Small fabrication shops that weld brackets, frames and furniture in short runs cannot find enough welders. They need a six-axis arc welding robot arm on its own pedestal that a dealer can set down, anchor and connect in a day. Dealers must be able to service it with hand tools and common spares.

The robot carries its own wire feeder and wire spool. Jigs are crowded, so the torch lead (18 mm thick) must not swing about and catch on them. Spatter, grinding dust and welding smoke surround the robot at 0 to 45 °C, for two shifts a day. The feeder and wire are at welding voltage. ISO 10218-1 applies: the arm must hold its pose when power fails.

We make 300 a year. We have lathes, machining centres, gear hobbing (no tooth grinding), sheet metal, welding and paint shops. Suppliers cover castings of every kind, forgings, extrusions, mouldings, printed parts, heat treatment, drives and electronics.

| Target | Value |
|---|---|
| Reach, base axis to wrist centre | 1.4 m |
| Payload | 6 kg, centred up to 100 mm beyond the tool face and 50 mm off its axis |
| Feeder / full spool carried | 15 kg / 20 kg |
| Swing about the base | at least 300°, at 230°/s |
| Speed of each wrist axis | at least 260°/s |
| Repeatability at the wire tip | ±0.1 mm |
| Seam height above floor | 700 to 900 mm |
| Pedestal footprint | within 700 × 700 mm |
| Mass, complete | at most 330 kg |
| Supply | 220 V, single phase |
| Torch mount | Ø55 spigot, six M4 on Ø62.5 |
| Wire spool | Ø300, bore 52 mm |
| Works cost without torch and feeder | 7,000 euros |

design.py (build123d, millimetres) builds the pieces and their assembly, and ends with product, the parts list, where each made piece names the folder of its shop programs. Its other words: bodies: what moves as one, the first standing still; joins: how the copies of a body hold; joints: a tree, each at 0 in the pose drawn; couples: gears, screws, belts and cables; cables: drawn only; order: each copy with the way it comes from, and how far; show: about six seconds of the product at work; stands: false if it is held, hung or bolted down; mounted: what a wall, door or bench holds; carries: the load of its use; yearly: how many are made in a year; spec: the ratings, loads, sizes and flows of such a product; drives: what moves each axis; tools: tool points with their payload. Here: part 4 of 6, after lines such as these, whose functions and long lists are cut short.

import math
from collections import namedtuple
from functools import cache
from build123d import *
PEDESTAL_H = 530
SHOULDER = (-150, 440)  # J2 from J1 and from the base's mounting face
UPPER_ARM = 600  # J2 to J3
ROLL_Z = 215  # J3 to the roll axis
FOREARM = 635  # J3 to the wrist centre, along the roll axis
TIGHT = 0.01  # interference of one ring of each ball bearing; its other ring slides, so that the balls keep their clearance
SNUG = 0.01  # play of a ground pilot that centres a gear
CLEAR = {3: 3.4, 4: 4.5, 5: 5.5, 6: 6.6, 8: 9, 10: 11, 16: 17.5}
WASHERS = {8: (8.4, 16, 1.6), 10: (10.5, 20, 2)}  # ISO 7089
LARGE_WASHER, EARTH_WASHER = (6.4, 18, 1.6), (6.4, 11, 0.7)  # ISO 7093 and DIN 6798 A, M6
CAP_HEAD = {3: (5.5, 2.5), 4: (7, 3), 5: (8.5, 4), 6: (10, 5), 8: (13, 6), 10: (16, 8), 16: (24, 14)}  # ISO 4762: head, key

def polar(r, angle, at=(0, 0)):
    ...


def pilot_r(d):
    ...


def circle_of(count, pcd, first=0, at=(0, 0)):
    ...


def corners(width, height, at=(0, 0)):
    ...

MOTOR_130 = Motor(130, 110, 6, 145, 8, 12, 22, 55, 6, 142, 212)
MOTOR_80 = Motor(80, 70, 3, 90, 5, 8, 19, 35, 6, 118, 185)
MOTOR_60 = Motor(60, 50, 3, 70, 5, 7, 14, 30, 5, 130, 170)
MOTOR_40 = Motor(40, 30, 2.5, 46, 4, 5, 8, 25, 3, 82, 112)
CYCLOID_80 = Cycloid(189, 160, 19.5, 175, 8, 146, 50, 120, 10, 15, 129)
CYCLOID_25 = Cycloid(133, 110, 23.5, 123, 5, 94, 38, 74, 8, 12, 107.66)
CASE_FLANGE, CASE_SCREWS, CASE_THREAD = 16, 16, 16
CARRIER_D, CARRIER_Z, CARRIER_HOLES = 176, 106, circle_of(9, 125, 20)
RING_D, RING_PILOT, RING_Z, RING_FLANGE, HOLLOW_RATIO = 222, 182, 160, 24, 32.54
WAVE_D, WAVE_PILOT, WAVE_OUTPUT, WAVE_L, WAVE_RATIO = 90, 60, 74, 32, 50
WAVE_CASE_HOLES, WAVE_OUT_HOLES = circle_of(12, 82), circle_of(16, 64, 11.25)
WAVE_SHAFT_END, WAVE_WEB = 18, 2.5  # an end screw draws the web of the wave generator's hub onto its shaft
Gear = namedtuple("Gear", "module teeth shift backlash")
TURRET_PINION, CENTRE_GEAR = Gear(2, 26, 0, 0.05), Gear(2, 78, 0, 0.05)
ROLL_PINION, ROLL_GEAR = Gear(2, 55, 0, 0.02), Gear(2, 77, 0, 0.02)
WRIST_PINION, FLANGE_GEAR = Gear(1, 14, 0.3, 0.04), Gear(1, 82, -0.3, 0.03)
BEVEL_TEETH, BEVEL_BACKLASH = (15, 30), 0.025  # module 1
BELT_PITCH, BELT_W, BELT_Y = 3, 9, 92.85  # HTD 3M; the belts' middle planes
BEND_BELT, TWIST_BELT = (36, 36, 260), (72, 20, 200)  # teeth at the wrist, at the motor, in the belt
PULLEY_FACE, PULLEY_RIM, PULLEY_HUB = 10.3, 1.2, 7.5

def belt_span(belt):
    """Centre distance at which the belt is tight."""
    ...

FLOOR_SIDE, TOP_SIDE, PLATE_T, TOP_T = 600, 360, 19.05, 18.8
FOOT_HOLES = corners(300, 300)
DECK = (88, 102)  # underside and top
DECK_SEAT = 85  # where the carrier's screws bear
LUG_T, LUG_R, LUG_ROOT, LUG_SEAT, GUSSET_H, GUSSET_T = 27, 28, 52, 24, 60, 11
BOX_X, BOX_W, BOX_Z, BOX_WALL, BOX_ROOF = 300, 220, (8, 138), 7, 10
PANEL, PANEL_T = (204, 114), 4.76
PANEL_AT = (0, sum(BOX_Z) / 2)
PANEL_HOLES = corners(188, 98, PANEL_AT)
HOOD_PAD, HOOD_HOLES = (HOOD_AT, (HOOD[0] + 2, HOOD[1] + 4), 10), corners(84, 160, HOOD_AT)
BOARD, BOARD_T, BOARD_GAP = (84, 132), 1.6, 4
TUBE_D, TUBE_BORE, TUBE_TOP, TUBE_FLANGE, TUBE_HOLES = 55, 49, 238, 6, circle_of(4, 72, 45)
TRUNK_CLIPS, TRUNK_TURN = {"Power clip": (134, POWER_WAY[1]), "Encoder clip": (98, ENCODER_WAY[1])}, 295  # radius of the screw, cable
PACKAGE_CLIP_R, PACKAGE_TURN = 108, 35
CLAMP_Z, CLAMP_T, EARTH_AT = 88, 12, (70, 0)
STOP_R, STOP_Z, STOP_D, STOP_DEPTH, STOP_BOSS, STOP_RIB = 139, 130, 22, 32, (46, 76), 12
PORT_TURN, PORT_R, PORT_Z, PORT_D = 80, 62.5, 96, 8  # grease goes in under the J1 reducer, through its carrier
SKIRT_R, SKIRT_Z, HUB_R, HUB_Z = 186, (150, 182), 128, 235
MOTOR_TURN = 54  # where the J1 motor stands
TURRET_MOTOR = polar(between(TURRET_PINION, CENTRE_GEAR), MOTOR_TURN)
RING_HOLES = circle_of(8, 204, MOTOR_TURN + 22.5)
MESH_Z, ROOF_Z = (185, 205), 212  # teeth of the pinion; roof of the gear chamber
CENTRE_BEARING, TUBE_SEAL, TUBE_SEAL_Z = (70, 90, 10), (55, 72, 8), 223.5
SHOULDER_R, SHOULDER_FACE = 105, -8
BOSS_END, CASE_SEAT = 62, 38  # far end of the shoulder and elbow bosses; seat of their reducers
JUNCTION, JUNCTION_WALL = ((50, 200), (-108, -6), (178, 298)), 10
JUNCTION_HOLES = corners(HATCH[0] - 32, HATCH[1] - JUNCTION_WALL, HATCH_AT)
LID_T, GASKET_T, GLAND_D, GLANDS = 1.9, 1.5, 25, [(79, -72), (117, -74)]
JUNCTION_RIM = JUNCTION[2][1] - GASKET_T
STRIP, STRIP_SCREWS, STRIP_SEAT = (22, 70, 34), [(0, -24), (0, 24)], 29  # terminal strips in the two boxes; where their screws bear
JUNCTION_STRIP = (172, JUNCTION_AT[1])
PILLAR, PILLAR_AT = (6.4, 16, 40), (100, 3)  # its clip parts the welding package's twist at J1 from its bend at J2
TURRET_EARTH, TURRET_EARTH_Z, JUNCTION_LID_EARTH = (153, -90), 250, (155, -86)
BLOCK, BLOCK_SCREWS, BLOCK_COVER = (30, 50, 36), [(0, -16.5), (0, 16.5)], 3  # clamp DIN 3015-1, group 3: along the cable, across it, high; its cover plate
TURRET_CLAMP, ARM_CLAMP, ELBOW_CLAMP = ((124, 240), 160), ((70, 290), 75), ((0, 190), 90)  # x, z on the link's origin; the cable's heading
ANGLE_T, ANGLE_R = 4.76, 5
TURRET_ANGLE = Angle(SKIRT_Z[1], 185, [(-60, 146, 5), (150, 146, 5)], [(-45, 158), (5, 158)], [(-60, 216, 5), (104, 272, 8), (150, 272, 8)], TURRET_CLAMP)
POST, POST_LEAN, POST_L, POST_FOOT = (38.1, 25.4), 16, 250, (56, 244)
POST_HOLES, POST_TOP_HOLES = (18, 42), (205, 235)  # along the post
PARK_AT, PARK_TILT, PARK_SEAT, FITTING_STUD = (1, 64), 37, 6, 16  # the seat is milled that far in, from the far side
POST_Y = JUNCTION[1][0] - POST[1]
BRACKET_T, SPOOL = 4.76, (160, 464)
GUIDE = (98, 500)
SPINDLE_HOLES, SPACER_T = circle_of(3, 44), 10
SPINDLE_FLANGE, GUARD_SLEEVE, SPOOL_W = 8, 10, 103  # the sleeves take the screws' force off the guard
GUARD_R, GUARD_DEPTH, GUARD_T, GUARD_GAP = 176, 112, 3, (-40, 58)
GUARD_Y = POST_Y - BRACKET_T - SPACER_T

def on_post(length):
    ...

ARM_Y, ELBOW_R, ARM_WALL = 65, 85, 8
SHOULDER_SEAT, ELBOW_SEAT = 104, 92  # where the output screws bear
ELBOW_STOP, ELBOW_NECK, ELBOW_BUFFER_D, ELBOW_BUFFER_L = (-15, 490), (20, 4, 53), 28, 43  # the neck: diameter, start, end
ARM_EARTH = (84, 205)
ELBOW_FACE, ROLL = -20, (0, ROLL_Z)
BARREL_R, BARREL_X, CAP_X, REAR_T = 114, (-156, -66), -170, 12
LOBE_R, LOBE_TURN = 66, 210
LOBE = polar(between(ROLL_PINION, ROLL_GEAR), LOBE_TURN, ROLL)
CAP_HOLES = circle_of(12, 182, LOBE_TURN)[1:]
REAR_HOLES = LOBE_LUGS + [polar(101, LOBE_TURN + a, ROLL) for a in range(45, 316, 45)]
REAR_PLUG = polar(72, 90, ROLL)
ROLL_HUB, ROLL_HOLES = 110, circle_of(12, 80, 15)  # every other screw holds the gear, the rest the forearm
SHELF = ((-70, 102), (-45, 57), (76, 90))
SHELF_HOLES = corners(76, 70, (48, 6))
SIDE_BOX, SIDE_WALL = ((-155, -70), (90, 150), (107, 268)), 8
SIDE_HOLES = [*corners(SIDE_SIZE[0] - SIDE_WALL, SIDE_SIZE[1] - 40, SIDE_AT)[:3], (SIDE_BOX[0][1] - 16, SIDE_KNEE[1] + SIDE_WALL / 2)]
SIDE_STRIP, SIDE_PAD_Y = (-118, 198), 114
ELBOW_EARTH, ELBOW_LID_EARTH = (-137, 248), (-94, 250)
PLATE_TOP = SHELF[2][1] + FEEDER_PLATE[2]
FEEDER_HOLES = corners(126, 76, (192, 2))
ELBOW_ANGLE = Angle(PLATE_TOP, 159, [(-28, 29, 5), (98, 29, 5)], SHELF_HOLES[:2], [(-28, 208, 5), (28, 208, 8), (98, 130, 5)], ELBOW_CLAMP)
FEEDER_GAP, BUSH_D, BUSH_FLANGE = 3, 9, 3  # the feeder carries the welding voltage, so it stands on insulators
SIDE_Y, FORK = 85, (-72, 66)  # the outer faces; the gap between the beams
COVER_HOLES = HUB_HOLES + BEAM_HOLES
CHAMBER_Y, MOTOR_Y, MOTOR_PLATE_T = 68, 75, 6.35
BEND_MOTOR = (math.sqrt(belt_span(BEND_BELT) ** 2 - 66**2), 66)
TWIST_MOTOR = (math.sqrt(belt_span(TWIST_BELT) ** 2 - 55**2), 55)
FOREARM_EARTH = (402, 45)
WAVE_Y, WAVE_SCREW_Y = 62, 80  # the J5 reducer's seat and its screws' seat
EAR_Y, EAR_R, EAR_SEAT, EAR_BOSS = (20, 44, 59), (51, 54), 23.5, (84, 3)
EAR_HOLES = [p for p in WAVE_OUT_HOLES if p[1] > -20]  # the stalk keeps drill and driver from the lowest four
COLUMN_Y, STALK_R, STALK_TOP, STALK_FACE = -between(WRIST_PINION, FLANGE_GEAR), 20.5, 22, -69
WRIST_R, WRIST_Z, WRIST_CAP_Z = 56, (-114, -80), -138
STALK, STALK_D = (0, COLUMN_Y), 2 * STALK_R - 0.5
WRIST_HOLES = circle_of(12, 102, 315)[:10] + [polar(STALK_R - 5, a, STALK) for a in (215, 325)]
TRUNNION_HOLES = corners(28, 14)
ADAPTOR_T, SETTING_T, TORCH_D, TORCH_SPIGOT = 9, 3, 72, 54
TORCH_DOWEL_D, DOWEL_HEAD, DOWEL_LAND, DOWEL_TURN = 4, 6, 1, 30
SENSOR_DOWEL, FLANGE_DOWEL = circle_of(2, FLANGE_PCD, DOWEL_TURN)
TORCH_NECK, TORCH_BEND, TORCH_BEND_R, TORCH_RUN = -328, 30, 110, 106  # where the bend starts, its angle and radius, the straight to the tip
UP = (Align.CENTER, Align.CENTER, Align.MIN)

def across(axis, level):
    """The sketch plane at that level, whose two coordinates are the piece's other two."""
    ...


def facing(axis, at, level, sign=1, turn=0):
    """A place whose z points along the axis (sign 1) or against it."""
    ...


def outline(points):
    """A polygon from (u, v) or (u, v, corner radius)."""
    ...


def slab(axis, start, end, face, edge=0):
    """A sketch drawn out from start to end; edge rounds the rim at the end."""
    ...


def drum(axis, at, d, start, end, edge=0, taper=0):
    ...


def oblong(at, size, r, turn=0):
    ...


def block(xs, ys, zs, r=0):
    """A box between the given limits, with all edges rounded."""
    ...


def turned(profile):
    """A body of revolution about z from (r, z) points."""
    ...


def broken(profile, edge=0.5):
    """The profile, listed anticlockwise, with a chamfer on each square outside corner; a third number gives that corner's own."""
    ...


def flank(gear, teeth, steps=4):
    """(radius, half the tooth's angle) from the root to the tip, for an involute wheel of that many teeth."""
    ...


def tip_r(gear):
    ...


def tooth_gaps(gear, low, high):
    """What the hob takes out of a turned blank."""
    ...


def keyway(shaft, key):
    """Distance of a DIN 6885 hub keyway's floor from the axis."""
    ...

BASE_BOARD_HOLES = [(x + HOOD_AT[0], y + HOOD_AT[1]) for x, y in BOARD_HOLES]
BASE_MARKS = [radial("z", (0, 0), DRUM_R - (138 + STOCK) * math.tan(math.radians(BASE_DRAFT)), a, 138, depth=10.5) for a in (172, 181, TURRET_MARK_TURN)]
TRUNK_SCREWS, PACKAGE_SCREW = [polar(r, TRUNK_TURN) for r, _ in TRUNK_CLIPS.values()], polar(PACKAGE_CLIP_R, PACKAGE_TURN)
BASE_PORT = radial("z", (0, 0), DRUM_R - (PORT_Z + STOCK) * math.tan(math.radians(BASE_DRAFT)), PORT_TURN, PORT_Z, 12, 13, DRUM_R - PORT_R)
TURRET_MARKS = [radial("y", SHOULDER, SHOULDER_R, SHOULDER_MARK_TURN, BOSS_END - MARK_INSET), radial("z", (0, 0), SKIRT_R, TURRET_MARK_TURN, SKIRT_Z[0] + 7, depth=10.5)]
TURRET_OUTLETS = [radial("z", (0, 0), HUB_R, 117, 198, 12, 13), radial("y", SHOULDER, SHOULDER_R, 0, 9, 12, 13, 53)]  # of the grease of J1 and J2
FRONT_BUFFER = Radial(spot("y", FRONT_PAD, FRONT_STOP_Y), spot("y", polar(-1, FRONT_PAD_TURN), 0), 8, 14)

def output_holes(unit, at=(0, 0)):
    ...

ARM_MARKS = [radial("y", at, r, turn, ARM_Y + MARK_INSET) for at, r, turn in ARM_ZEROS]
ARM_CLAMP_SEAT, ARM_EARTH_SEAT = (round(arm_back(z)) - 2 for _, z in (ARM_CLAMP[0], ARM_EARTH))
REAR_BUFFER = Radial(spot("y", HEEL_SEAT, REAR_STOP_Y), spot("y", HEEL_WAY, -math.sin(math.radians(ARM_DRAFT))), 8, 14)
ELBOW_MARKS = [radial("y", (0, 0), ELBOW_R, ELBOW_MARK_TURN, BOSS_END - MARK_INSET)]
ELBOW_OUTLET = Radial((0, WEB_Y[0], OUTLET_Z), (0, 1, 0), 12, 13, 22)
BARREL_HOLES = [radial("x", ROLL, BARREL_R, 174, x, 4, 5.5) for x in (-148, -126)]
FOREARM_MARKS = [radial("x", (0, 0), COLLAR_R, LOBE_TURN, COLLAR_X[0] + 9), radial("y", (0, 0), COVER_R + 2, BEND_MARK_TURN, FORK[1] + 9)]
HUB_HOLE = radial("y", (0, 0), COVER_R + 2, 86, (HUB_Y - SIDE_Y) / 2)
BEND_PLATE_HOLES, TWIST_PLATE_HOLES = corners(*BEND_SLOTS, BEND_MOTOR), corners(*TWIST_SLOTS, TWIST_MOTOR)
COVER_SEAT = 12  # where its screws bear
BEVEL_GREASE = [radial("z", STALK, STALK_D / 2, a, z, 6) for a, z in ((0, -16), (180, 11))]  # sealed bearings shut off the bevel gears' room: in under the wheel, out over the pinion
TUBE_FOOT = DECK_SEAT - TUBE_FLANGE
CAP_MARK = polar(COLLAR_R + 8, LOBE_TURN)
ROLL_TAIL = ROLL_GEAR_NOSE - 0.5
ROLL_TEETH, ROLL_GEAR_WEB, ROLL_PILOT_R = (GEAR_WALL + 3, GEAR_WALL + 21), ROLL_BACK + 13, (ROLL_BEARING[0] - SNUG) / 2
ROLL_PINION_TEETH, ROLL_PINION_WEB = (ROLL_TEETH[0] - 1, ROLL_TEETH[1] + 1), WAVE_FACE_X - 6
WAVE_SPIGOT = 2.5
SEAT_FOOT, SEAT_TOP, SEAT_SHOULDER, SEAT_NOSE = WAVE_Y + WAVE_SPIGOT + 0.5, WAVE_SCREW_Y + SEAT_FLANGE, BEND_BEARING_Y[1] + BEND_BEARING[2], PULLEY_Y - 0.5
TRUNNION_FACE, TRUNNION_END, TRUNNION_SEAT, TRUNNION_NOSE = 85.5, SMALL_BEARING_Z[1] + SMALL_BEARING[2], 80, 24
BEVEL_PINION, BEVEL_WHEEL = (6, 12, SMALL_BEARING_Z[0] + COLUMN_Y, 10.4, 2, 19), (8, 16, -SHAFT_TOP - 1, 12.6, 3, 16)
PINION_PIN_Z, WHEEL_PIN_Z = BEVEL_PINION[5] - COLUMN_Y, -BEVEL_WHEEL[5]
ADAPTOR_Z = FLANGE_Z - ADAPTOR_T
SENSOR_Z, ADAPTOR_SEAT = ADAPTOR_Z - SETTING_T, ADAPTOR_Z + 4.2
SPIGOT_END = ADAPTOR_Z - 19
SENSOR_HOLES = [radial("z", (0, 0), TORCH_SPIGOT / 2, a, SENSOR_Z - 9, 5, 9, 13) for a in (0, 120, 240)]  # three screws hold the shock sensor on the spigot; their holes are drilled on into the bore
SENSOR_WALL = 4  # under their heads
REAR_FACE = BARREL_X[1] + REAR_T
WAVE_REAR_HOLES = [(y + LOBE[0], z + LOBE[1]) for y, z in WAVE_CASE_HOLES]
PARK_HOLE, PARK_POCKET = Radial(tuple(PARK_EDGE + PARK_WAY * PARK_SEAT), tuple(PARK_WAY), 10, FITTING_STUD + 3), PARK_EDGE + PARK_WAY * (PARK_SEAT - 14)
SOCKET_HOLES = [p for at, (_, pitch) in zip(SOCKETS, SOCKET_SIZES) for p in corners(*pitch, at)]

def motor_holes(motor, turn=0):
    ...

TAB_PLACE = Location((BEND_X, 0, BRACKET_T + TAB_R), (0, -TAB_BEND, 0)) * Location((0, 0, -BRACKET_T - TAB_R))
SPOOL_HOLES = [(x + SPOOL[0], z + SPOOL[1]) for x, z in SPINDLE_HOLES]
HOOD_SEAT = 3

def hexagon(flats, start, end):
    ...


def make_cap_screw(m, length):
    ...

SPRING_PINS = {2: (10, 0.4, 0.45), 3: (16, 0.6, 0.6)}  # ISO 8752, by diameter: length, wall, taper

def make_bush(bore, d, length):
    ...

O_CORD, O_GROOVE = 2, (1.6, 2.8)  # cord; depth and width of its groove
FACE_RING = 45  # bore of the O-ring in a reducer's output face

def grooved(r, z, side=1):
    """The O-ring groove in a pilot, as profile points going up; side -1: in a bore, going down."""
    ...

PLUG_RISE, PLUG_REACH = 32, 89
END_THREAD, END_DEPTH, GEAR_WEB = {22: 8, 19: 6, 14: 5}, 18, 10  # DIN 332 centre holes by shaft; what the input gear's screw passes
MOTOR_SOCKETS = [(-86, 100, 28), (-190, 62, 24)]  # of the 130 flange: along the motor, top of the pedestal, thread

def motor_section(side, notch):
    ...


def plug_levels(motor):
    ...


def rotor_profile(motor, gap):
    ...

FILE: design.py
def make_motor_case(motor):
    notch = motor.side / 2 - motor.pcd / 2 * math.sqrt(0.5) + CAP_HEAD[motor.screw][0] / 2 + 2
    with BuildPart() as case:
        add(slab("z", 0, -motor.flange, oblong((0, 0), (motor.side, motor.side), motor.side / 12)))
        add(drum("z", (0, 0), 2 * pilot_r(motor.pilot), 0, motor.spigot))
        add(slab("z", -motor.flange, -motor.body, motor_section(motor.side, notch)))
        if motor == MOTOR_130:
            for side in (1, -1):  # cooling ribs
                with Locations((side * motor.side / 2, 0, -motor.body / 2)):
                    with GridLocations(0, 10, 1, 8):
                        Box(5, 4, motor.body - 44, mode=Mode.SUBTRACT)
            add(slab("z", -motor.body, -motor.length + 20, motor_section(112, 20)))  # brake
            add(drum("z", (0, 0), 82, -motor.body, -motor.length, 4))  # encoder
            for (z, top, thread), flare in zip(MOTOR_SOCKETS, (10, 0)):
                with BuildSketch(across("y", top)):
                    add(oblong((0, z), (thread + 10, thread + 10), 3))
                extrude(amount=40, dir=(0, -1, 0), taper=-flare)
                add(drum("y", (0, z), thread, top, top + 14))
        else:
            add(slab("z", -motor.body, -motor.body - 1, motor_section(motor.side - 2, notch)))
            add(slab("z", -motor.body - 1, -motor.length, motor_section(motor.side, notch - 1), 1.5))  # brake and encoder
            for z in plug_levels(motor):  # keyed plugs of power and encoder
                add(block((-8, 8), (0, motor.side / 2 + 7), (z - 9, z + 9), 2))
        with Locations(*motor_holes(motor)):
            Cylinder(CLEAR[motor.screw] / 2, 2 * motor.flange, mode=Mode.SUBTRACT)
        add(turned(rotor_profile(motor, 0.05)), mode=Mode.SUBTRACT)
    return case.part


def make_motor_shaft(motor):
    with BuildPart() as shaft:
        add(turned(rotor_profile(motor, -0.005)))
        with BuildSketch(Plane.YZ):
            with Locations((0, (motor.reach + motor.spigot) / 2)):
                SlotOverall(motor.reach - motor.spigot - 2, motor.key - 0.02, rotation=90)
        extrude(amount=keyway(motor.shaft, motor.key) - 0.3)
        if motor.shaft in END_THREAD:
            blind_holes([(0, 0)], END_THREAD[motor.shaft], motor.reach, -END_DEPTH)
    return shaft.part


def make_motor_plug(thread):
    """A circular elbow plug with its coupling nut on z = 0; the cable leaves along +x."""
    r, rise = thread / 2, thread + PLUG_RISE
    with BuildPart() as plug:
        add(turned([(0, 14), (r, 14), (r, 0), (r + 4, 0), (r + 4, 14), (r + 2, 15), (r + 2, 18), (r + 4, 19), (r + 4, 26), (r + 1, 28), (r + 1, 34), (r + 3, 35), (r + 3, rise - 18), (r, rise - 17), (0, rise - 17)]))
        with BuildSketch(Plane.XY.offset(rise - 17)):
            Circle(r - 1)
        revolve(axis=Axis((17, 0, rise - 17), (0, 1, 0)), revolution_arc=90)
        with Locations(facing("x", (0, rise), 17)):
            add(turned([(0, 0), (r + 2, 0), (r + 2, 20), (r - 2, 22), (r - 2, 40), (r, 41), (r, 50), (r - 5, 52), (r - 6, PLUG_REACH - 17), (0, PLUG_REACH - 17)]))
    return plug.part


# ================================================================ bought: reducers
def blind_holes(points, m, z, depth):
    with Locations(*[(x, y, z + depth / 2) for x, y in points]):
        Cylinder(m / 2, abs(depth), mode=Mode.SUBTRACT)


def keyed_bore(shaft, key, low, high):
    add(drum("z", (0, 0), shaft, low, high), mode=Mode.SUBTRACT)
    add(block((0, keyway(shaft, key)), (-key / 2, key / 2), (low, high)), mode=Mode.SUBTRACT)


CARRIER_R, CARRIER_TOP = 75, 182
RING_O_Z, TUBE_O_Z = RING_Z + 8, CARRIER_Z + 6


def make_hollow_case():
    low = RING_Z - RING_FLANGE
    with BuildPart() as case:
        add(turned([(CARRIER_R + 0.1, CARRIER_Z + 12), (92, CARRIER_Z + 12), (92, low), (RING_D / 2, low), (RING_D / 2, RING_Z), (pilot_r(RING_PILOT), RING_Z), *grooved(pilot_r(RING_PILOT), RING_O_Z),
                    (pilot_r(RING_PILOT), RING_Z + 17), (RING_PILOT / 2 - 1, RING_Z + 18), (CARRIER_R + 0.1, RING_Z + 18)]))
        blind_holes(RING_HOLES, CLEAR[10], low, RING_FLANGE)
    return case.part


def make_hollow_carrier():
    with BuildPart() as carrier:
        add(turned(broken([(TUBE_D / 2 + 0.05, CARRIER_Z), (pilot_r(CARRIER_D), CARRIER_Z), (pilot_r(CARRIER_D), CARRIER_Z + 11.8), (CARRIER_R, CARRIER_Z + 11.8), (CARRIER_R, CARRIER_TOP), (38, CARRIER_TOP), (38, 130),
                           (TUBE_D / 2 + 0.05, 130), *[(*p, 0) for p in grooved(TUBE_D / 2 + 0.05, TUBE_O_Z, -1)]])))
        blind_holes(CARRIER_HOLES, 10, CARRIER_Z, 18)
        add(drum("z", polar(PORT_R, PORT_TURN), PORT_D, CARRIER_Z, CARRIER_TOP), mode=Mode.SUBTRACT)
    return carrier.part


def make_centre_gear():
    low, high, journal = MESH_Z[0] + 1, MESH_Z[1] - 1, (CENTRE_BEARING[0] + TIGHT) / 2
    with BuildPart() as gear:
        add(turned([(TUBE_D / 2 + 1, 130.2), (37.9, 130.2), (37.9, low), (tip_r(CENTRE_GEAR), low), (tip_r(CENTRE_GEAR), high), (37.5, high), (37.5, ROOF_Z), (journal, ROOF_Z),
                    (journal, ROOF_Z + 9), (CENTRE_BEARING[0] / 2 - 1, ROOF_Z + 10), (TUBE_D / 2 + 1, ROOF_Z + 10)]))
        add(tooth_gaps(CENTRE_GEAR, low, high), mode=Mode.SUBTRACT)
    return gear.part


# The cycloidal reducers of J2 and J3 stand on the seat of their flange, output up.
CYCLOID_O_Z = -8


def make_cycloid_case(unit):
    r = pilot_r(unit.pilot)
    with BuildPart() as case:
        add(turned([(unit.output / 2 + 0.1, -unit.back), (r - 1, -unit.back), (r, 1 - unit.back), *grooved(r, CYCLOID_O_Z), (r, 0), (unit.flange / 2, 0), (unit.flange / 2, CASE_FLANGE), (r, CASE_FLANGE),
                    (r, unit.face - 5), (unit.output / 2 + 0.1, unit.face - 5)]))
        blind_holes(circle_of(CASE_SCREWS, unit.case_pcd, 11.25), CLEAR[unit.case_screw], 0, CASE_FLANGE)
    return case.part


def make_cycloid_output(unit, motor):
    with BuildPart() as output:
        add(turned(broken([(motor.shaft / 2 + 7.1, 1 - unit.back), (pilot_r(unit.output), 1 - unit.back), (pilot_r(unit.output), unit.face), (motor.shaft / 2 + 7.1, unit.face)])))
        with Locations((0, 0, unit.face - O_GROOVE[0])):
            add(make_bush(FACE_RING - 0.8, FACE_RING - 0.8 + 2 * O_GROOVE[1], O_GROOVE[0]), mode=Mode.SUBTRACT)
        blind_holes([(x, -z) for x, z in output_holes(unit)], unit.out_screw, unit.face, -2 * unit.out_screw)
    return output.part


def make_cycloid_input(unit, motor, face):
    """The input gear, on the motor's shaft; face: the motor's flange."""
    low, tip, m = face - CASE_SEAT + motor.spigot + 1, face - CASE_SEAT + motor.reach, END_THREAD[motor.shaft]
    with BuildPart() as gear:
        add(turned(broken([(CLEAR[m] / 2, low), (motor.shaft / 2 + 7, low), (motor.shaft / 2 + 7, unit.face - 4), (m, unit.face - 4), (m, tip + GEAR_WEB), (CLEAR[m] / 2, tip + GEAR_WEB)])))
        keyed_bore(motor.shaft, motor.key, low, tip)
    return gear.part


# The strain wave unit stands on its mounting face, output up.
def make_wave_case():
    with BuildPart() as case:
        add(turned(broken([(12.1, -WAVE_SPIGOT), (pilot_r(WAVE_PILOT), -WAVE_SPIGOT), (pilot_r(WAVE_PILOT), 0), (WAVE_D / 2, 0), (WAVE_D / 2, WAVE_L - 3), (WAVE_OUTPUT / 2 + 0.1, WAVE_L - 3), (WAVE_OUTPUT / 2 + 0.1, 14), (12.1, 14)], 0.4)))
        blind_holes(WAVE_CASE_HOLES, 4, 0, 10)
    return case.part


def make_wave_output():
    with BuildPart() as output:
        add(turned(broken([(12.1, 14.2), ((WAVE_OUTPUT - SNUG) / 2, 14.2), ((WAVE_OUTPUT - SNUG) / 2, WAVE_L), (0, WAVE_L), (0, 26.2), (12.1, 26.2)], 0.4)))
        blind_holes(WAVE_OUT_HOLES, 3, WAVE_L, -8)
    return output.part


def make_wave_generator():
    with BuildPart() as hub:
        add(drum("z", (0, 0), 24, -WAVE_SPIGOT, 26))
        keyed_bore(MOTOR_60.shaft, MOTOR_60.key, -WAVE_SPIGOT, WAVE_SHAFT_END)
        with Locations((0, 0, 26)):
            CounterBoreHole(CLEAR[5] / 2, 5, 26 - WAVE_SHAFT_END - WAVE_WEB)
    return hub.part


# ================================================================ bought: belts, pulleys, bevel gears
BELT_LAND, BELT_BACK, BELT_TOOTH = 0.381, 0.8, [(-0.85, 0), (-0.45, 1.1), (0.45, 1.1), (0.85, 0)]


def pitch_r(teeth):
    return teeth * BELT_PITCH / (2 * math.pi)


def belt_lean(belt):
    return math.asin((pitch_r(belt[0]) - pitch_r(belt[1])) / belt_span(belt))


def on_belt(belt, s, h):
    """The point s along the loop, clockwise from the top of the first pulley, and h outside the pitch line."""
    r1, r2, span, a = pitch_r(belt[0]), pitch_r(belt[1]), belt_span(belt), belt_lean(belt)
    run, wrap = span * math.cos(a), r2 * (math.pi - 2 * a)
    if s < run:
        return (r1 + h) * math.sin(a) + s * math.cos(a), (r1 + h) * math.cos(a) - s * math.sin(a)
    if s < run + wrap:
        return polar(r2 + h, 90 - math.degrees(a + (s - run) / r2), (span, 0))
    if s < 2 * run + wrap:
        return span + (r2 + h) * math.sin(a) - (s - run - wrap) * math.cos(a), -(r2 + h) * math.cos(a) - (s - run - wrap) * math.sin(a)
    return polar(r1 + h, math.degrees(a - (s - 2 * run - wrap) / r1) - 90)


def pulley_turns(belt):
    """How each pulley is turned, so that its grooves take the belt's teeth."""
    a, run = belt_lean(belt), belt_span(belt) * math.cos(belt_lean(belt))
    return 90 - math.degrees(a + BELT_PITCH / 2 / pitch_r(belt[0])), 90 - math.degrees(a + (BELT_PITCH / 2 - run) / pitch_r(belt[1]))


def make_belt(belt):
    r1, r2, span, a = pitch_r(belt[0]) + BELT_BACK, pitch_r(belt[1]) + BELT_BACK, belt_span(belt), belt_lean(belt)
    top1, top2 = (r1 * math.sin(a), r1 * math.cos(a)), (span + r2 * math.sin(a), r2 * math.cos(a))
    teeth = [on_belt(belt, (k + 0.5) * BELT_PITCH + u, -BELT_LAND - depth) for k in range(belt[2]) for u, depth in BELT_TOOTH]
    with BuildPart() as loop:
        with BuildLine(Plane.XY.offset(-BELT_W / 2)) as back:
            Line(top1, top2)
            ThreePointArc(top2, (span + r2, 0), (top2[0], -top2[1]))
            Line((top2[0], -top2[1]), (top1[0], -top1[1]))
            ThreePointArc((top1[0], -top1[1]), (-r1, 0), top1)
        extrude(Face(back.wire(), [Wire.make_polygon([(x, y, -BELT_W / 2) for x, y in teeth])]), amount=BELT_W, dir=(0, 0, 1))
    return loop.part


def make_pulley(teeth, bore, key, hub, outward=False):
    """Its belt runs on z = 0, its hub lies below or (outward) above; a groove and the keyway lie on +x, the set screw on +y."""
    r, half = pitch_r(teeth) - BELT_LAND, PULLEY_FACE / 2
    rim = [polar(r - depth, (k + u / BELT_PITCH) * 360 / teeth) for k in range(teeth) for u, depth in ((-1.05, 0), (-0.7, 1.28), (0.7, 1.28), (1.05, 0))]
    way = 1 if outward else -1
    with BuildPart() as pulley:
        add(slab("z", -half, half, outline(rim)))
        for side in (1, -1):
            add(drum("z", (0, 0), 2 * r + 4, side * half, side * (half + PULLEY_RIM)))
        add(drum("z", (0, 0), hub, way * half, way * (half + PULLEY_RIM + PULLEY_HUB)))
        if outward:  # recessed for the trunnion, round a nose that bears on the bearing's inner ring
            add(drum("z", (0, 0), TRUNNION_NOSE + 4, -half - PULLEY_RIM, TRUNNION_END - BELT_Y + 1), mode=Mode.SUBTRACT)
            add(drum("z", (0, 0), bore + 3, half, TRUNNION_END - BELT_Y))
        keyed_bore(bore, key, -20, 20)
        add(drum("y", (0, way * PULLEY_SCREW), 4, 0, hub), mode=Mode.SUBTRACT)
    return pulley.part


PULLEY_SCREW = PULLEY_FACE / 2 + PULLEY_RIM + PULLEY_HUB / 2
BEVEL_FACE = 5


def make_bevel_gear(teeth, mate, sizes, pin_turn):
    """A stock straight bevel gear of module 1, with its apex at the origin and a tooth on +x."""
    bore, hub, back, nose, pin, pin_z = sizes
    cone, reach = math.atan2(teeth, mate), math.hypot(teeth, mate) / 2
    inner, virtual = 1 - BEVEL_FACE / reach, teeth / math.cos(cone)
    on_back = lambda r: (r * math.cos(cone), mate / 2 - (r - virtual / 2) * math.sin(cone))
    side = [(on_back(r), a / math.cos(cone)) for r, a in flank(Gear(1, teeth, 0, BEVEL_BACKLASH), virtual, 3)]
    side.insert(0, (on_back(virtual / 2 - 1.6), side[0][1]))
    flat = lambda r, z, a: Vector(r, r * math.sin(a), z)
    ring = [flat(*p, a) for p, a in side] + [flat(*p, -a) for p, a in side[::-1]]
    root, heel = on_back(virtual / 2 - 1.25), on_back(virtual / 2 - 2)
    with BuildPart() as gear:
        add(turned([(bore / 2, root[1] * inner), (root[0] * inner, root[1] * inner), root, heel, (max(hub / 2, heel[0]), heel[1] + 0.5), (hub / 2, heel[1] + 0.6), (hub / 2, back - 0.4), (nose / 2, back - 0.4), (nose / 2, back), (bore / 2, back)]))
        with PolarLocations(0, teeth):
            add(Solid.make_loft([Wire.make_polygon([p * k for p in ring]) for k in (0.995, inner + 0.01)], ruled=True))
        with Locations(Location((0, 0, pin_z), pin_turn)):
            add(drum("x", (0, 0), pin, -hub, hub), mode=Mode.SUBTRACT)
    return gear.part


# ================================================================ bought: wire feeder, on the elbow's origin
FEEDER_Z = PLATE_TOP + FEEDER_GAP
FEEDER_X, FEEDER_DECK, FEEDER_FOOT = (42, 292), ROLL_Z - 10, 10
FEEDER_ROLLS, FEEDER_KNOBS, KNOB_Z = corners(62, 31, (186, 0)), (118, 246), 252
FEEDER_BOLT, FEEDER_LUG, FEEDER_NECK = (FEEDER_X[0] + 22, -37), 244, ((196, 218), (-12, 16), (FEEDER_DECK - 33, FEEDER_DECK + 1))
FEEDER_INLET, INLET_AT = (372, 412), (0, ROLL_Z + 12)


def make_feeder_frame():
    with BuildPart() as frame:
        add(slab("z", FEEDER_Z, FEEDER_Z + FEEDER_FOOT, oblong((192, 2), (146, 96), 5)))
        for x in (172, 238):  # legs
            for y in (-40, 44):
                add(block((x - 11, x + 11), (y - 6, y + 6), (FEEDER_Z, FEEDER_DECK - 20)))
        add(block((FEEDER_X[0] + 50, FEEDER_X[1] - 30), (-46, 50), (FEEDER_DECK - 32, FEEDER_DECK), 4))
        add(block((FEEDER_X[0], FEEDER_X[0] + 72), (-28, 28), (FEEDER_DECK - 16, 284), 6))  # torch connector
        add(block((FEEDER_X[1] - 42, FEEDER_X[1]), (-24, 24), (FEEDER_DECK - 16, 246), 5))  # inlet guide
        add(drum("x", INLET_AT, 25, FEEDER_X[1] - 2, FEEDER_INLET[0] - 30, 3))
        add(drum("x", INLET_AT, 19, FEEDER_X[1], FEEDER_INLET[0]))
        for x0, x1, top in ((104, 180, 276), (196, 260, 266)):  # pressure arms
            add(block((x0, x1), (-36, 2), (ROLL_Z + 14, top), 9))
        add(block((FEEDER_X[0] + 12, FEEDER_X[0] + 32), (-46, -20), (226, FEEDER_LUG), 2))
        blind_holes([FEEDER_BOLT], 10, FEEDER_LUG, -18)
        add(block(*FEEDER_NECK), mode=Mode.SUBTRACT)
        add(drum("z", (188, -40), 18, FEEDER_DECK - 2, 262, 3))
        with Locations(*[facing("y", (x, KNOB_Z), -34, -1) for x in FEEDER_KNOBS]):  # their knobs
            add(turned([(0, -6), (5, -6), (5, 10), (12, 12), (13.5, 48), (10, 54), (0, 54)]))
        blind_holes(FEEDER_HOLES, 6, FEEDER_Z, FEEDER_FOOT)
    return frame.part


def make_feeder_drive():
    """The geared motor under the deck, and its four rolls over it."""
    with BuildPart() as drive:
        add(drum("x", (2, FEEDER_DECK - 32 - 31), 62, 226, 104, 6))
        add(block((190, 226), (-28, 32), (FEEDER_DECK - 70, FEEDER_DECK - 32)))
        add(block(*FEEDER_NECK))
        add(slab("z", FEEDER_DECK, FEEDER_DECK + 1.5, oblong((186, 0), (96, 60), 14)))
        with Locations(*[(x, y, FEEDER_DECK) for x, y in FEEDER_ROLLS]):
            add(turned([(0, 0), (14, 0), (14, 9), (13, 10), (14, 11), (14, 18), (6, 18), (6, 22), (0, 22)]))
    return drive.part


def make_feeder_bolt():
    with BuildPart() as bolt:
        add(drum("z", (0, 0), 10, -15, 36))
        add(hexagon(15, 36, 45))
    return bolt.part


def make_feeder_ferrule():
    return turned([(2, 0), (8.5, 0), (8.5, 14), (7, 16), (7, FEEDER_INLET[1] - FEEDER_INLET[0]), (2, FEEDER_INLET[1] - FEEDER_INLET[0])])


# ================================================================ bought: torch, on the wrist centre
SENSOR_END, HOLDER_END, CLAMP_END = -240, -275, -296
TERMINAL = (-43, -209)  # the shock sensor's contact: y, z
NECK_D, TORCH_BORE = 20, 7  # the bore takes wire and gas
BEND_END = Location((TORCH_BEND_R, 0, TORCH_NECK), (0, -TORCH_BEND, 0)) * Location((-TORCH_BEND_R, 0, 0), (180, 0, 0))  # z runs on to the tip
NECK_RUN, HOLDER_RUN = 14, 31


def make_shock_sensor():
    with BuildPart() as sensor:
        add(turned([(TORCH_BORE / 2, SENSOR_END), (38, SENSOR_END, 4), (45, -197, 12), (TORCH_D / 2, -178, 12), (TORCH_D / 2, SENSOR_Z), (TORCH_SPIGOT / 2, SENSOR_Z), (TORCH_SPIGOT / 2, SPIGOT_END - 3), (TORCH_BORE / 2, SPIGOT_END - 3)]))
        add(drum("z", SENSOR_DOWEL, TORCH_DOWEL_D, SENSOR_Z, ADAPTOR_Z - DOWEL_HEAD - 0.5), mode=Mode.SUBTRACT)
        with Locations(*[shifted(radial_place(GROUND, hole), SENSOR_WALL) for hole in SENSOR_HOLES]):
            Cylinder(5, 10, align=UP, mode=Mode.SUBTRACT)
            Cylinder(CLEAR[5] / 2, 2 * SENSOR_WALL + 2, mode=Mode.SUBTRACT)
        add(block((-16, 18), (-50, TERMINAL[0] + 9), (TERMINAL[1] - 17, TERMINAL[1] + 17)), mode=Mode.SUBTRACT)
    return sensor.part


def make_sensor_terminal():
    with BuildPart() as terminal:
        add(block((-14, 4), (TERMINAL[0], TERMINAL[0] + 9), (TERMINAL[1] - 15, TERMINAL[1] + 15), 2))
        add(drum("y", (-4, TERMINAL[1]), 11, TERMINAL[0] + 1, TERMINAL[0] - 7, 1.5))
    return terminal.part


def make_torch_holder():
    return turned([(TORCH_BORE / 2, HOLDER_END), (14, HOLDER_END), (14, -266), (11, -266), (11, -251), (22, -251, 2), (22, SENSOR_END), (TORCH_BORE / 2, SENSOR_END)])


def make_torch_nut():
    return turned([(11, -266), (17.5, -266, 2), (17.5, -259, 2), (15, -258), (20, -251), (11, -251)])


def make_torch_clamp():
    with BuildPart() as clamp:
        add(drum("z", (0, 0), 28, HOLDER_END, CLAMP_END))
        add(block((0, 22), (-16, -2), (CLAMP_END, HOLDER_END - 2), 2))
        with Locations(facing("y", (14, CLAMP_END + 11), -16, -1)):
            add(make_cap_screw(6, 10))
        add(drum("z", (0, 0), TORCH_BORE, HOLDER_END, CLAMP_END), mode=Mode.SUBTRACT)
    return clamp.part


def make_torch_neck():
    with BuildPart() as neck:
        with Locations((0, 0, TORCH_NECK)):
            add(make_bush(TORCH_BORE, NECK_D, CLAMP_END - TORCH_NECK))
        revolve(neck.faces().sort_by(Axis.Z)[0], Axis((TORCH_BEND_R, 0, TORCH_NECK), (0, -1, 0)), TORCH_BEND)
        with Locations(BEND_END):
            add(make_bush(TORCH_BORE, NECK_D, NECK_RUN))
    return neck.part


def make_tip_holder():
    with BuildPart() as holder:
        add(turned([(TORCH_BORE / 2, NECK_RUN), (9.5, NECK_RUN), (9.5, HOLDER_RUN), (8, HOLDER_RUN), (8, 55), (5, 58), (5, 80), (3, 80), (3, TORCH_RUN - 4), (1.5, TORCH_RUN), (0.7, TORCH_RUN), (0.7, 72), (TORCH_BORE / 2, 68)]))
        for axis in "xy":  # gas holes
            add(drum(axis, (0, 64), 3, -6, 6), mode=Mode.SUBTRACT)
    return holder.part


def make_gas_nozzle():
    return turned([(8, HOLDER_RUN), (10, HOLDER_RUN), (10, 60), (9.3, 61), (9.3, 92), (8, TORCH_RUN - 2), (6.8, TORCH_RUN - 2), (8, 92)])


# ================================================================ bought: spool hub with its friction brake; z runs out from the guard
SPOOL_SEAT = SPINDLE_FLANGE + 5
SPOOL_NUT = SPOOL_SEAT + SPOOL_W


def make_spool_spindle():
    with BuildPart() as spindle:
        add(turned([(0, 0), (31, 0), (31, SPINDLE_FLANGE), (10, SPINDLE_FLANGE), (10, SPOOL_NUT - 8), (15, SPOOL_NUT - 8), (15, SPOOL_NUT - 2), (0, SPOOL_NUT - 2)]))
        blind_holes(SPINDLE_HOLES, 6, 0, SPINDLE_FLANGE)
    return spindle.part


def make_spool_hub():  # takes a D300 spool, bore 52; its star nut screws off, and is drawn as one with it
    with BuildPart() as hub:
        add(turned([(10.05, SPINDLE_FLANGE), (62, SPINDLE_FLANGE), (62, SPOOL_SEAT, 2), (25.25, SPOOL_SEAT, 1), (25.25, SPOOL_NUT), (16, SPOOL_NUT), (16, SPOOL_NUT - 8), (10.05, SPOOL_NUT - 8)]))
        with BuildSketch(Plane.XY.offset(SPOOL_NUT)):
            Circle(39)
            with PolarLocations(52, 8):
                Circle(17, mode=Mode.SUBTRACT)
        extrude(amount=13)
        add(drum("z", (0, 0), 44, SPOOL_NUT + 13, SPOOL_NUT + 9), mode=Mode.SUBTRACT)
        add(drum("z", polar(44.5, 30), 9, SPOOL_SEAT, SPOOL_SEAT + 14, 2))  # drive pin
    return hub.part


FITTING_L = 32


def make_conduit_fitting():
    """The wire conduit's end; the wire runs through it."""
    with BuildPart() as fitting:
        add(turned([(0, -FITTING_STUD), (5, -FITTING_STUD), (5, 0), (6.5, 0), (6.5, 10), (8, 11), (8, 20), (6.5, 22), (6.5, FITTING_L), (0, FITTING_L)]))
        add(hexagon(14, 0, 5))
        Hole(2)
    return fitting.part


# ================================================================ where everything stands
def shifted(place, z=0, turn=0):
    return place * Location((0, 0, z), (0, 0, turn))


def mesh_turn(wheel, pinion, direction):
    """How far the pinion is turned to mesh with a wheel that has a tooth at 0; direction: from the wheel to the pinion."""
    return direction + 180 + (direction * wheel.teeth + 180) / pinion.teeth


def turn_between(a, b):
    """How far b is turned against a, about their common axis."""
    x = Plane(a.inverse() * b).x_dir
    return math.degrees(math.atan2(x.Y, x.X))


def radial_place(frame, hole):
    return frame * Location(Plane(hole.at, z_dir=-Vector(hole.along)))


GROUND = Location((0, 0, 0))
J1 = Location((0, 0, PEDESTAL_H))
J2 = J1 * Location((SHOULDER[0], 0, SHOULDER[1]))
J3 = J2 * Location((0, 0, UPPER_ARM))
J5 = J3 * Location((-FOREARM, 0, ROLL_Z))
TOP_PLATE = Location((0, 0, PEDESTAL_H - TOP_T))
PANEL_PLACE = J1 * facing("x", PANEL_AT, BOX_X)
TURRET_DRIVE = J1 * facing("z", TURRET_MOTOR, HUB_Z, -1, 270 - MOTOR_TURN)
TURRET_PINION_PLACE = J1 * facing("z", TURRET_MOTOR, 0, 1, mesh_turn(CENTRE_GEAR, TURRET_PINION, MOTOR_TURN))
SHOULDER_DRIVE, SHOULDER_GEAR = J2 * facing("y", (0, 0), SHOULDER_FACE, 1, 180), J2 * facing("y", (0, 0), CASE_SEAT)
ELBOW_DRIVE, ELBOW_GEAR = J3 * facing("y", (0, 0), ELBOW_FACE, 1, 180), J3 * facing("y", (0, 0), CASE_SEAT)
ROLL_AXIS = J3 * facing("x", ROLL, 0)
ROLL_PINION_PLACE = J3 * facing("x", LOBE, 0, 1, mesh_turn(ROLL_GEAR, ROLL_PINION, LOBE_TURN))
ROLL_WAVE, ROLL_DRIVE = J3 * facing("x", LOBE, BARREL_X[1], -1), J3 * facing("x", LOBE, REAR_FACE, -1)
ROLL_WAVE_OUTPUT = ROLL_PINION_PLACE * facing("z", (0, 0), BARREL_X[1], -1)
BEND_WAVE, NEAR_AXIS = J5 * facing("y", (0, 0), WAVE_Y, -1), J5 * facing("y", (0, 0), 0, -1)
BEND_LEAN, TWIST_LEAN = (math.degrees(math.atan2(z, x)) for x, z in (BEND_MOTOR, TWIST_MOTOR))
BEND_BELT_PLACE, TWIST_BELT_PLACE = J5 * facing("y", (0, 0), BELT_Y, 1, -BEND_LEAN), J5 * facing("y", (0, 0), -BELT_Y, -1, TWIST_LEAN)
BEND_PULLEYS, TWIST_PULLEYS = ([place * Location((x, 0, 0), (0, 0, turn)) for x, turn in zip((0, belt_span(belt)), pulley_turns(belt))]
                               for place, belt in ((BEND_BELT_PLACE, BEND_BELT), (TWIST_BELT_PLACE, TWIST_BELT)))
BEND_SHAFT_PLACE, TWIST_SHAFT_PLACE = shifted(BEND_PULLEYS[0], -BELT_Y), shifted(TWIST_PULLEYS[0], -BELT_Y)
BEND_PULLEYS[0] *= Location((0, 0, 0), (180, 0, 0))  # hub outward, where a key reaches its set screw
FAR_AXIS = J5 * facing("y", (0, 0), 0)
BEND_DRIVE, TWIST_DRIVE = J5 * facing("y", BEND_MOTOR, MOTOR_Y, 1, 90), J5 * facing("y", TWIST_MOTOR, -MOTOR_Y, -1, -90)
WRIST_SHAFT_PLACE = J5 * facing("z", STALK, 0, 1, mesh_turn(FLANGE_GEAR, WRIST_PINION, 270))
BEVEL_PINION_PLACE = J5 * facing("y", (0, 0), COLUMN_Y, -1, 270)
BEVEL_WHEEL_PLACE = J5 * facing("z", STALK, 0, -1, 90 + 180 / BEVEL_TEETH[1])
PINION_PIN = TWIST_SHAFT_PLACE * facing("x", (0, PINION_PIN_Z), SPRING_PINS[BEVEL_PINION[4]][0] / 2, 1, 90)  # the slots lie in the line of the load
WHEEL_PIN = WRIST_SHAFT_PLACE * facing("x", (0, WHEEL_PIN_Z), SPRING_PINS[BEVEL_WHEEL[4]][0] / 2, 1, 90)
STOP_PLACE, ELBOW_STOP_PLACE = J1 * facing("z", (-STOP_R, 0), 0), J2 * facing("y", ELBOW_STOP, ARM_Y, -1)

BUFFER_PLACES = [radial_place(J1, FRONT_BUFFER), radial_place(J2, REAR_BUFFER)]
TRUNK_CLIP_PLACES = [J1 * facing("z", at, DECK[0], -1, 180 - TRUNK_TURN) for at in TRUNK_SCREWS]
PACKAGE_CLIP_PLACES = [J1 * facing("z", PACKAGE_SCREW, DECK[0], -1, -PACKAGE_TURN), J1 * facing("z", PILLAR_AT, JUNCTION_RIM + PILLAR[2], 1, -90)]
*HARNESS_CLAMPS, ELBOW_CLAMP_PLACE = (frame * facing("y", at, y, 1, -heading) for frame, (at, heading), y in (
    (J1, TURRET_CLAMP, TURRET_ANGLE.face), (J2, ARM_CLAMP, ARM_CLAMP_SEAT), (J3, ELBOW_CLAMP, ELBOW_ANGLE.face)))
PACKAGE_CLAMPS = [*(shifted(place, BLOCK[2]) for place in HARNESS_CLAMPS), ELBOW_CLAMP_PLACE]
POST_PLACE = J1 * Location((POST_FOOT[0], POST_Y + POST[1] / 2, POST_FOOT[1]), (0, POST_LEAN, 0))
BRACKET_PLACE = J1 * facing("y", (0, 0), POST_Y, -1)
GUIDE_PLACE = BRACKET_PLACE * TAB_PLACE * Location((*GUIDE, 0))
GUARD_PLACE = J1 * facing("y", SPOOL, GUARD_Y, -1)
SPOOL_PLACE = shifted(GUARD_PLACE, GUARD_T)
PARK_PLACE = radial_place(POST_PLACE, PARK_HOLE)
TURRET_STRIP, ELBOW_STRIP = J1 * facing("z", JUNCTION_STRIP, HUB_Z), J3 * facing("y", SIDE_STRIP, SIDE_PAD_Y)
BOARD_Z = BOX_Z[1] + BOARD_GAP
# Every earth point is masked from paint, and has a serrated washer between its metal and the lug; the lids have a second under the screw's head.
EARTH_SEATS = {"ground": J1 * facing("z", EARTH_AT, DECK_SEAT, -1), "turret": J1 * facing("z", TURRET_EARTH, TURRET_EARTH_Z, 1, 180),
               "elbow": J3 * facing("y", ELBOW_EARTH, SIDE_PAD_Y), "forearm": J5 * facing("y", FOREARM_EARTH, -SIDE_Y, -1, 180),
               "upper arm": J2 * facing("y", ARM_EARTH, ARM_EARTH_SEAT, 1, -90)}
LID_EARTH_SEATS = [J1 * facing("z", JUNCTION_LID_EARTH, JUNCTION[2][1], -1, -90), J3 * facing("y", ELBOW_LID_EARTH, SIDE_BOX[1][1], -1, -90)]
LID_EARTH_HEADS = [seat * facing("z", (0, 0), -LID_T, -1) for seat in LID_EARTH_SEATS]
EARTH_PLACES, LID_EARTH_PLACES = {body: shifted(seat, EARTH_WASHER[2]) for body, seat in EARTH_SEATS.items()}, [shifted(seat, EARTH_WASHER[2]) for seat in LID_EARTH_SEATS]
TAPER_PLUGS = [*(radial_place(J1, hole) for hole in (BASE_PORT, *TURRET_OUTLETS)), radial_place(J3, ELBOW_OUTLET), J3 * facing("x", REAR_PLUG, REAR_FACE)]


def seats(frame, axis, points, level, sign):
    """Places of screws whose heads bear at that level and look along the axis (sign 1) or against it."""
    return [frame * facing(axis, at, level, sign) for at in points]


def on_flange(drive, motor):
    return [drive * Location((*at, -motor.flange), (180, 0, 0)) for at in motor_holes(motor)]


def on_clamp(k):
    return seats(PACKAGE_CLAMPS[k], "z", BLOCK_SCREWS, BLOCK[2] + BLOCK_COVER, 1)


def set_screw_place(gear, way, level, reach):
    return gear * facing(way, (0, level), reach)


SHOULDER_WASHERS, ELBOW_WASHERS = seats(J2, "y", output_holes(CYCLOID_80), SHOULDER_SEAT, 1), seats(J3, "y", output_holes(CYCLOID_25), ELBOW_SEAT, 1)
FEEDER_WASHERS = seats(J3, "z", FEEDER_HOLES, SHELF[2][1] - BUSH_FLANGE, -1)
# Socket cap screws, ISO 4762, class 12.9: body, thread, length, places. All but the earth screws go in with thread locker;
# those have serrated washers, on spots that are masked from paint and powder.
SCREWS = {
    "Base screw": ("ground", 16, 40, seats(J1, "z", FOOT_HOLES, LUG_SEAT, 1)),
    "Carrier screw": ("ground", 10, 35, seats(J1, "z", CARRIER_HOLES, DECK_SEAT, -1)),
    "Tube screw": ("ground", 5, 16, seats(J1, "z", TUBE_HOLES, TUBE_FOOT, -1)),
    "Base earth screw": ("ground", 6, 10, [shifted(EARTH_PLACES["ground"], 1)]),
    "Trunk clip screw": ("ground", 6, 10, [shifted(place, 2) for place in (*TRUNK_CLIP_PLACES, PACKAGE_CLIP_PLACES[0])]),
    "Panel screw": ("ground", 5, 12, seats(J1, "x", PANEL_HOLES, BOX_X + PANEL_T, 1)),
    "Socket screw": ("ground", 4, 8, seats(J1, "x", SOCKET_HOLES, BOX_X + PANEL_T + 4, 1)),
    "Board screw": ("ground", 3, 10, seats(J1, "z", BASE_BOARD_HOLES, BOARD_Z + BOARD_T, 1)),
    "Hood screw": ("ground", 4, 10, seats(J1, "z", HOOD_HOLES, BOX_Z[1] + HOOD_SEAT, 1)),
    "Base zero mark": ("ground", 5, 6, [radial_place(J1, hole) for hole in BASE_MARKS]),
    "Ring screw": ("turret", 10, 40, seats(J1, "z", RING_HOLES, RING_Z - RING_FLANGE, -1)),
    "Turret motor screw": ("turret", 8, 25, on_flange(TURRET_DRIVE, MOTOR_130)),
    "Shoulder case screw": ("turret", 8, 30, seats(J2, "y", circle_of(CASE_SCREWS, CYCLOID_80.case_pcd, 11.25), CASE_SEAT + CASE_FLANGE, 1)),
    "Shoulder motor screw": ("turret", 8, 25, on_flange(SHOULDER_DRIVE, MOTOR_130)),
    "Junction lid screw": ("turret", 4, 10, seats(J1, "z", JUNCTION_HOLES, JUNCTION[2][1] + LID_T, 1)),
    "Turret strip screw": ("turret", 4, 35, seats(TURRET_STRIP, "z", STRIP_SCREWS, STRIP_SEAT, 1)),
    "Pillar screw": ("turret", 6, 55, [shifted(PACKAGE_CLIP_PLACES[1], 2)]),
    "Turret bracket screw": ("turret", 8, 12, seats(J1, "z", TURRET_ANGLE.holes, TURRET_ANGLE.level + ANGLE_T, 1)),
    "Turret clamp screw": ("turret", 6, 80, on_clamp(0)),  # the screws of all three clamps to 5 N m only
    "Post screw": ("turret", 10, 40, seats(J1, "y", [on_post(s) for s in POST_HOLES], POST_Y, -1)),
    "Bracket screw": ("turret", 8, 20, seats(J1, "y", [on_post(s) for s in POST_TOP_HOLES], POST_Y - BRACKET_T, -1)),
    "Spindle screw": ("turret", 6, 25, seats(J1, "y", SPOOL_HOLES, POST_Y, 1)),
    "Turret earth screw": ("turret", 6, 10, [shifted(EARTH_PLACES["turret"], 1)]),
    "Junction lid earth screw": ("turret", 6, 12, [shifted(LID_EARTH_HEADS[0], EARTH_WASHER[2])]),
    "Turret zero mark": ("turret", 5, 6, [radial_place(J1, hole) for hole in TURRET_MARKS]),
    "Shoulder gear screw": ("shoulder rotor", 8, 25, [shifted(SHOULDER_DRIVE, MOTOR_130.reach + GEAR_WEB)]),
    "Elbow gear screw": ("elbow rotor", 6, 25, [shifted(ELBOW_DRIVE, MOTOR_80.reach + GEAR_WEB)]),
    "Shoulder output screw": ("upper arm", 10, 35, [shifted(place, WASHERS[10][2]) for place in SHOULDER_WASHERS]),
    "Elbow output screw": ("upper arm", 8, 30, [shifted(place, WASHERS[8][2]) for place in ELBOW_WASHERS]),
    "Arm earth screw": ("upper arm", 6, 10, [shifted(EARTH_PLACES["upper arm"], 1)]),
    "Arm clamp screw": ("upper arm", 6, 90, on_clamp(1)),
    "Arm zero mark": ("upper arm", 5, 6, [radial_place(J2, hole) for hole in ARM_MARKS]),
    "Elbow case screw": ("elbow", 5, 30, seats(J3, "y", circle_of(CASE_SCREWS, CYCLOID_25.case_pcd, 11.25), CASE_SEAT + CASE_FLANGE, 1)),
    "Elbow motor screw": ("elbow", 5, 16, on_flange(ELBOW_DRIVE, MOTOR_80)),
    "Roll cap screw": ("elbow", 8, 30, seats(ROLL_AXIS, "z", CAP_HOLES, CAP_X, -1)),  # crosswise, to 15 N m only
    "Roll reducer screw": ("elbow", 4, 20, seats(J3, "x", WAVE_REAR_HOLES, REAR_FACE, 1)),
    "Roll motor screw": ("elbow", 5, 16, on_flange(ROLL_DRIVE, MOTOR_60)),
    "Rear plate screw": ("elbow", 5, 20, seats(J3, "x", REAR_HOLES, REAR_FACE, 1)),
    "Elbow lid screw": ("elbow", 4, 12, seats(J3, "y", SIDE_HOLES, SIDE_BOX[1][1] + LID_T, 1)),
    "Shelf screw": ("elbow", 8, 20, seats(J3, "z", SHELF_HOLES[2:], PLATE_TOP, 1)),
    "Elbow bracket screw": ("elbow", 8, 25, seats(J3, "z", ELBOW_ANGLE.holes, ELBOW_ANGLE.level + ANGLE_T, 1)),
    "Elbow clamp screw": ("elbow", 6, 45, on_clamp(2)),
    "Feeder screw": ("elbow", 6, 25, [shifted(place, LARGE_WASHER[2]) for place in FEEDER_WASHERS]),  # to 5 N m only
    "Elbow strip screw": ("elbow", 4, 35, seats(ELBOW_STRIP, "z", STRIP_SCREWS, STRIP_SEAT, 1)),
    "Elbow earth screw": ("elbow", 6, 10, [shifted(EARTH_PLACES["elbow"], 1)]),
    "Elbow lid earth screw": ("elbow", 6, 12, [shifted(LID_EARTH_HEADS[1], EARTH_WASHER[2])]),
    "Elbow zero mark": ("elbow", 5, 6, [radial_place(J3, hole) for hole in ELBOW_MARKS]),
    "Barrel screw": ("elbow", 4, 4, [radial_place(J3, hole) for hole in BARREL_HOLES]),
    "Cap zero mark": ("elbow", 5, 6, seats(ROLL_AXIS, "z", [CAP_MARK], CAP_X, -1)),
    "Roll pinion screw": ("roll pinion", 3, 12, seats(ROLL_PINION_PLACE, "z", WAVE_OUT_HOLES, ROLL_PINION_WEB, -1)),
    "Roll generator screw": ("roll rotor", 5, 12, [shifted(ROLL_WAVE, WAVE_SHAFT_END + WAVE_WEB)]),
    "Bend generator screw": ("bend input", 5, 12, [shifted(BEND_WAVE, WAVE_SHAFT_END + WAVE_WEB)]),
    "Roll gear screw": ("forearm", 6, 30, seats(ROLL_AXIS, "z", ROLL_HOLES[1::2], ROLL_GEAR_WEB, 1)),
    "Forearm screw": ("forearm", 6, 50, seats(ROLL_AXIS, "z", ROLL_HOLES[::2], ROLL_TAIL, 1)),
    "Bend reducer screw": ("forearm", 4, 25, seats(J5, "y", WAVE_CASE_HOLES, SEAT_TOP, 1)),
    "Bend motor screw": ("forearm", 5, 12, on_flange(BEND_DRIVE, MOTOR_60)),
    "Twist motor screw": ("forearm", 4, 10, on_flange(TWIST_DRIVE, MOTOR_40)),
    "Bend plate screw": ("forearm", 4, 12, seats(J5, "y", BEND_PLATE_HOLES, MOTOR_Y + MOTOR_PLATE_T, 1)),
    "Twist plate screw": ("forearm", 4, 12, seats(J5, "y", TWIST_PLATE_HOLES, -MOTOR_Y - MOTOR_PLATE_T, -1)),
    "Near cover screw": ("forearm", 4, 20, seats(J5, "y", COVER_HOLES, -SIDE_Y - COVER_SEAT, -1)),
    "Far cover screw": ("forearm", 4, 20, seats(J5, "y", COVER_HOLES, SIDE_Y + COVER_SEAT, 1)),
    "Forearm earth screw": ("forearm", 6, 10, [shifted(EARTH_PLACES["forearm"], 1)]),
    "Forearm zero mark": ("forearm", 5, 6, [radial_place(J5, hole) for hole in FOREARM_MARKS]),
    "Hub screw": ("forearm", 5, 6, [radial_place(J5, HUB_HOLE)]),
    "Ear screw": ("wrist", 3, 12, seats(J5, "y", EAR_HOLES, EAR_SEAT, -1)),
    "Trunnion screw": ("wrist", 3, 16, seats(NEAR_AXIS, "z", TRUNNION_HOLES, TRUNNION_SEAT, 1)),
    "Wrist cap screw": ("wrist", 4, 30, seats(J5, "z", WRIST_HOLES, WRIST_CAP_Z, -1)),  # crosswise, to 2 N m only
    "Bevel grease screw": ("wrist", 6, 8, [radial_place(J5, hole) for hole in BEVEL_GREASE]),  # plugs, with thread sealant, to 2 N m only
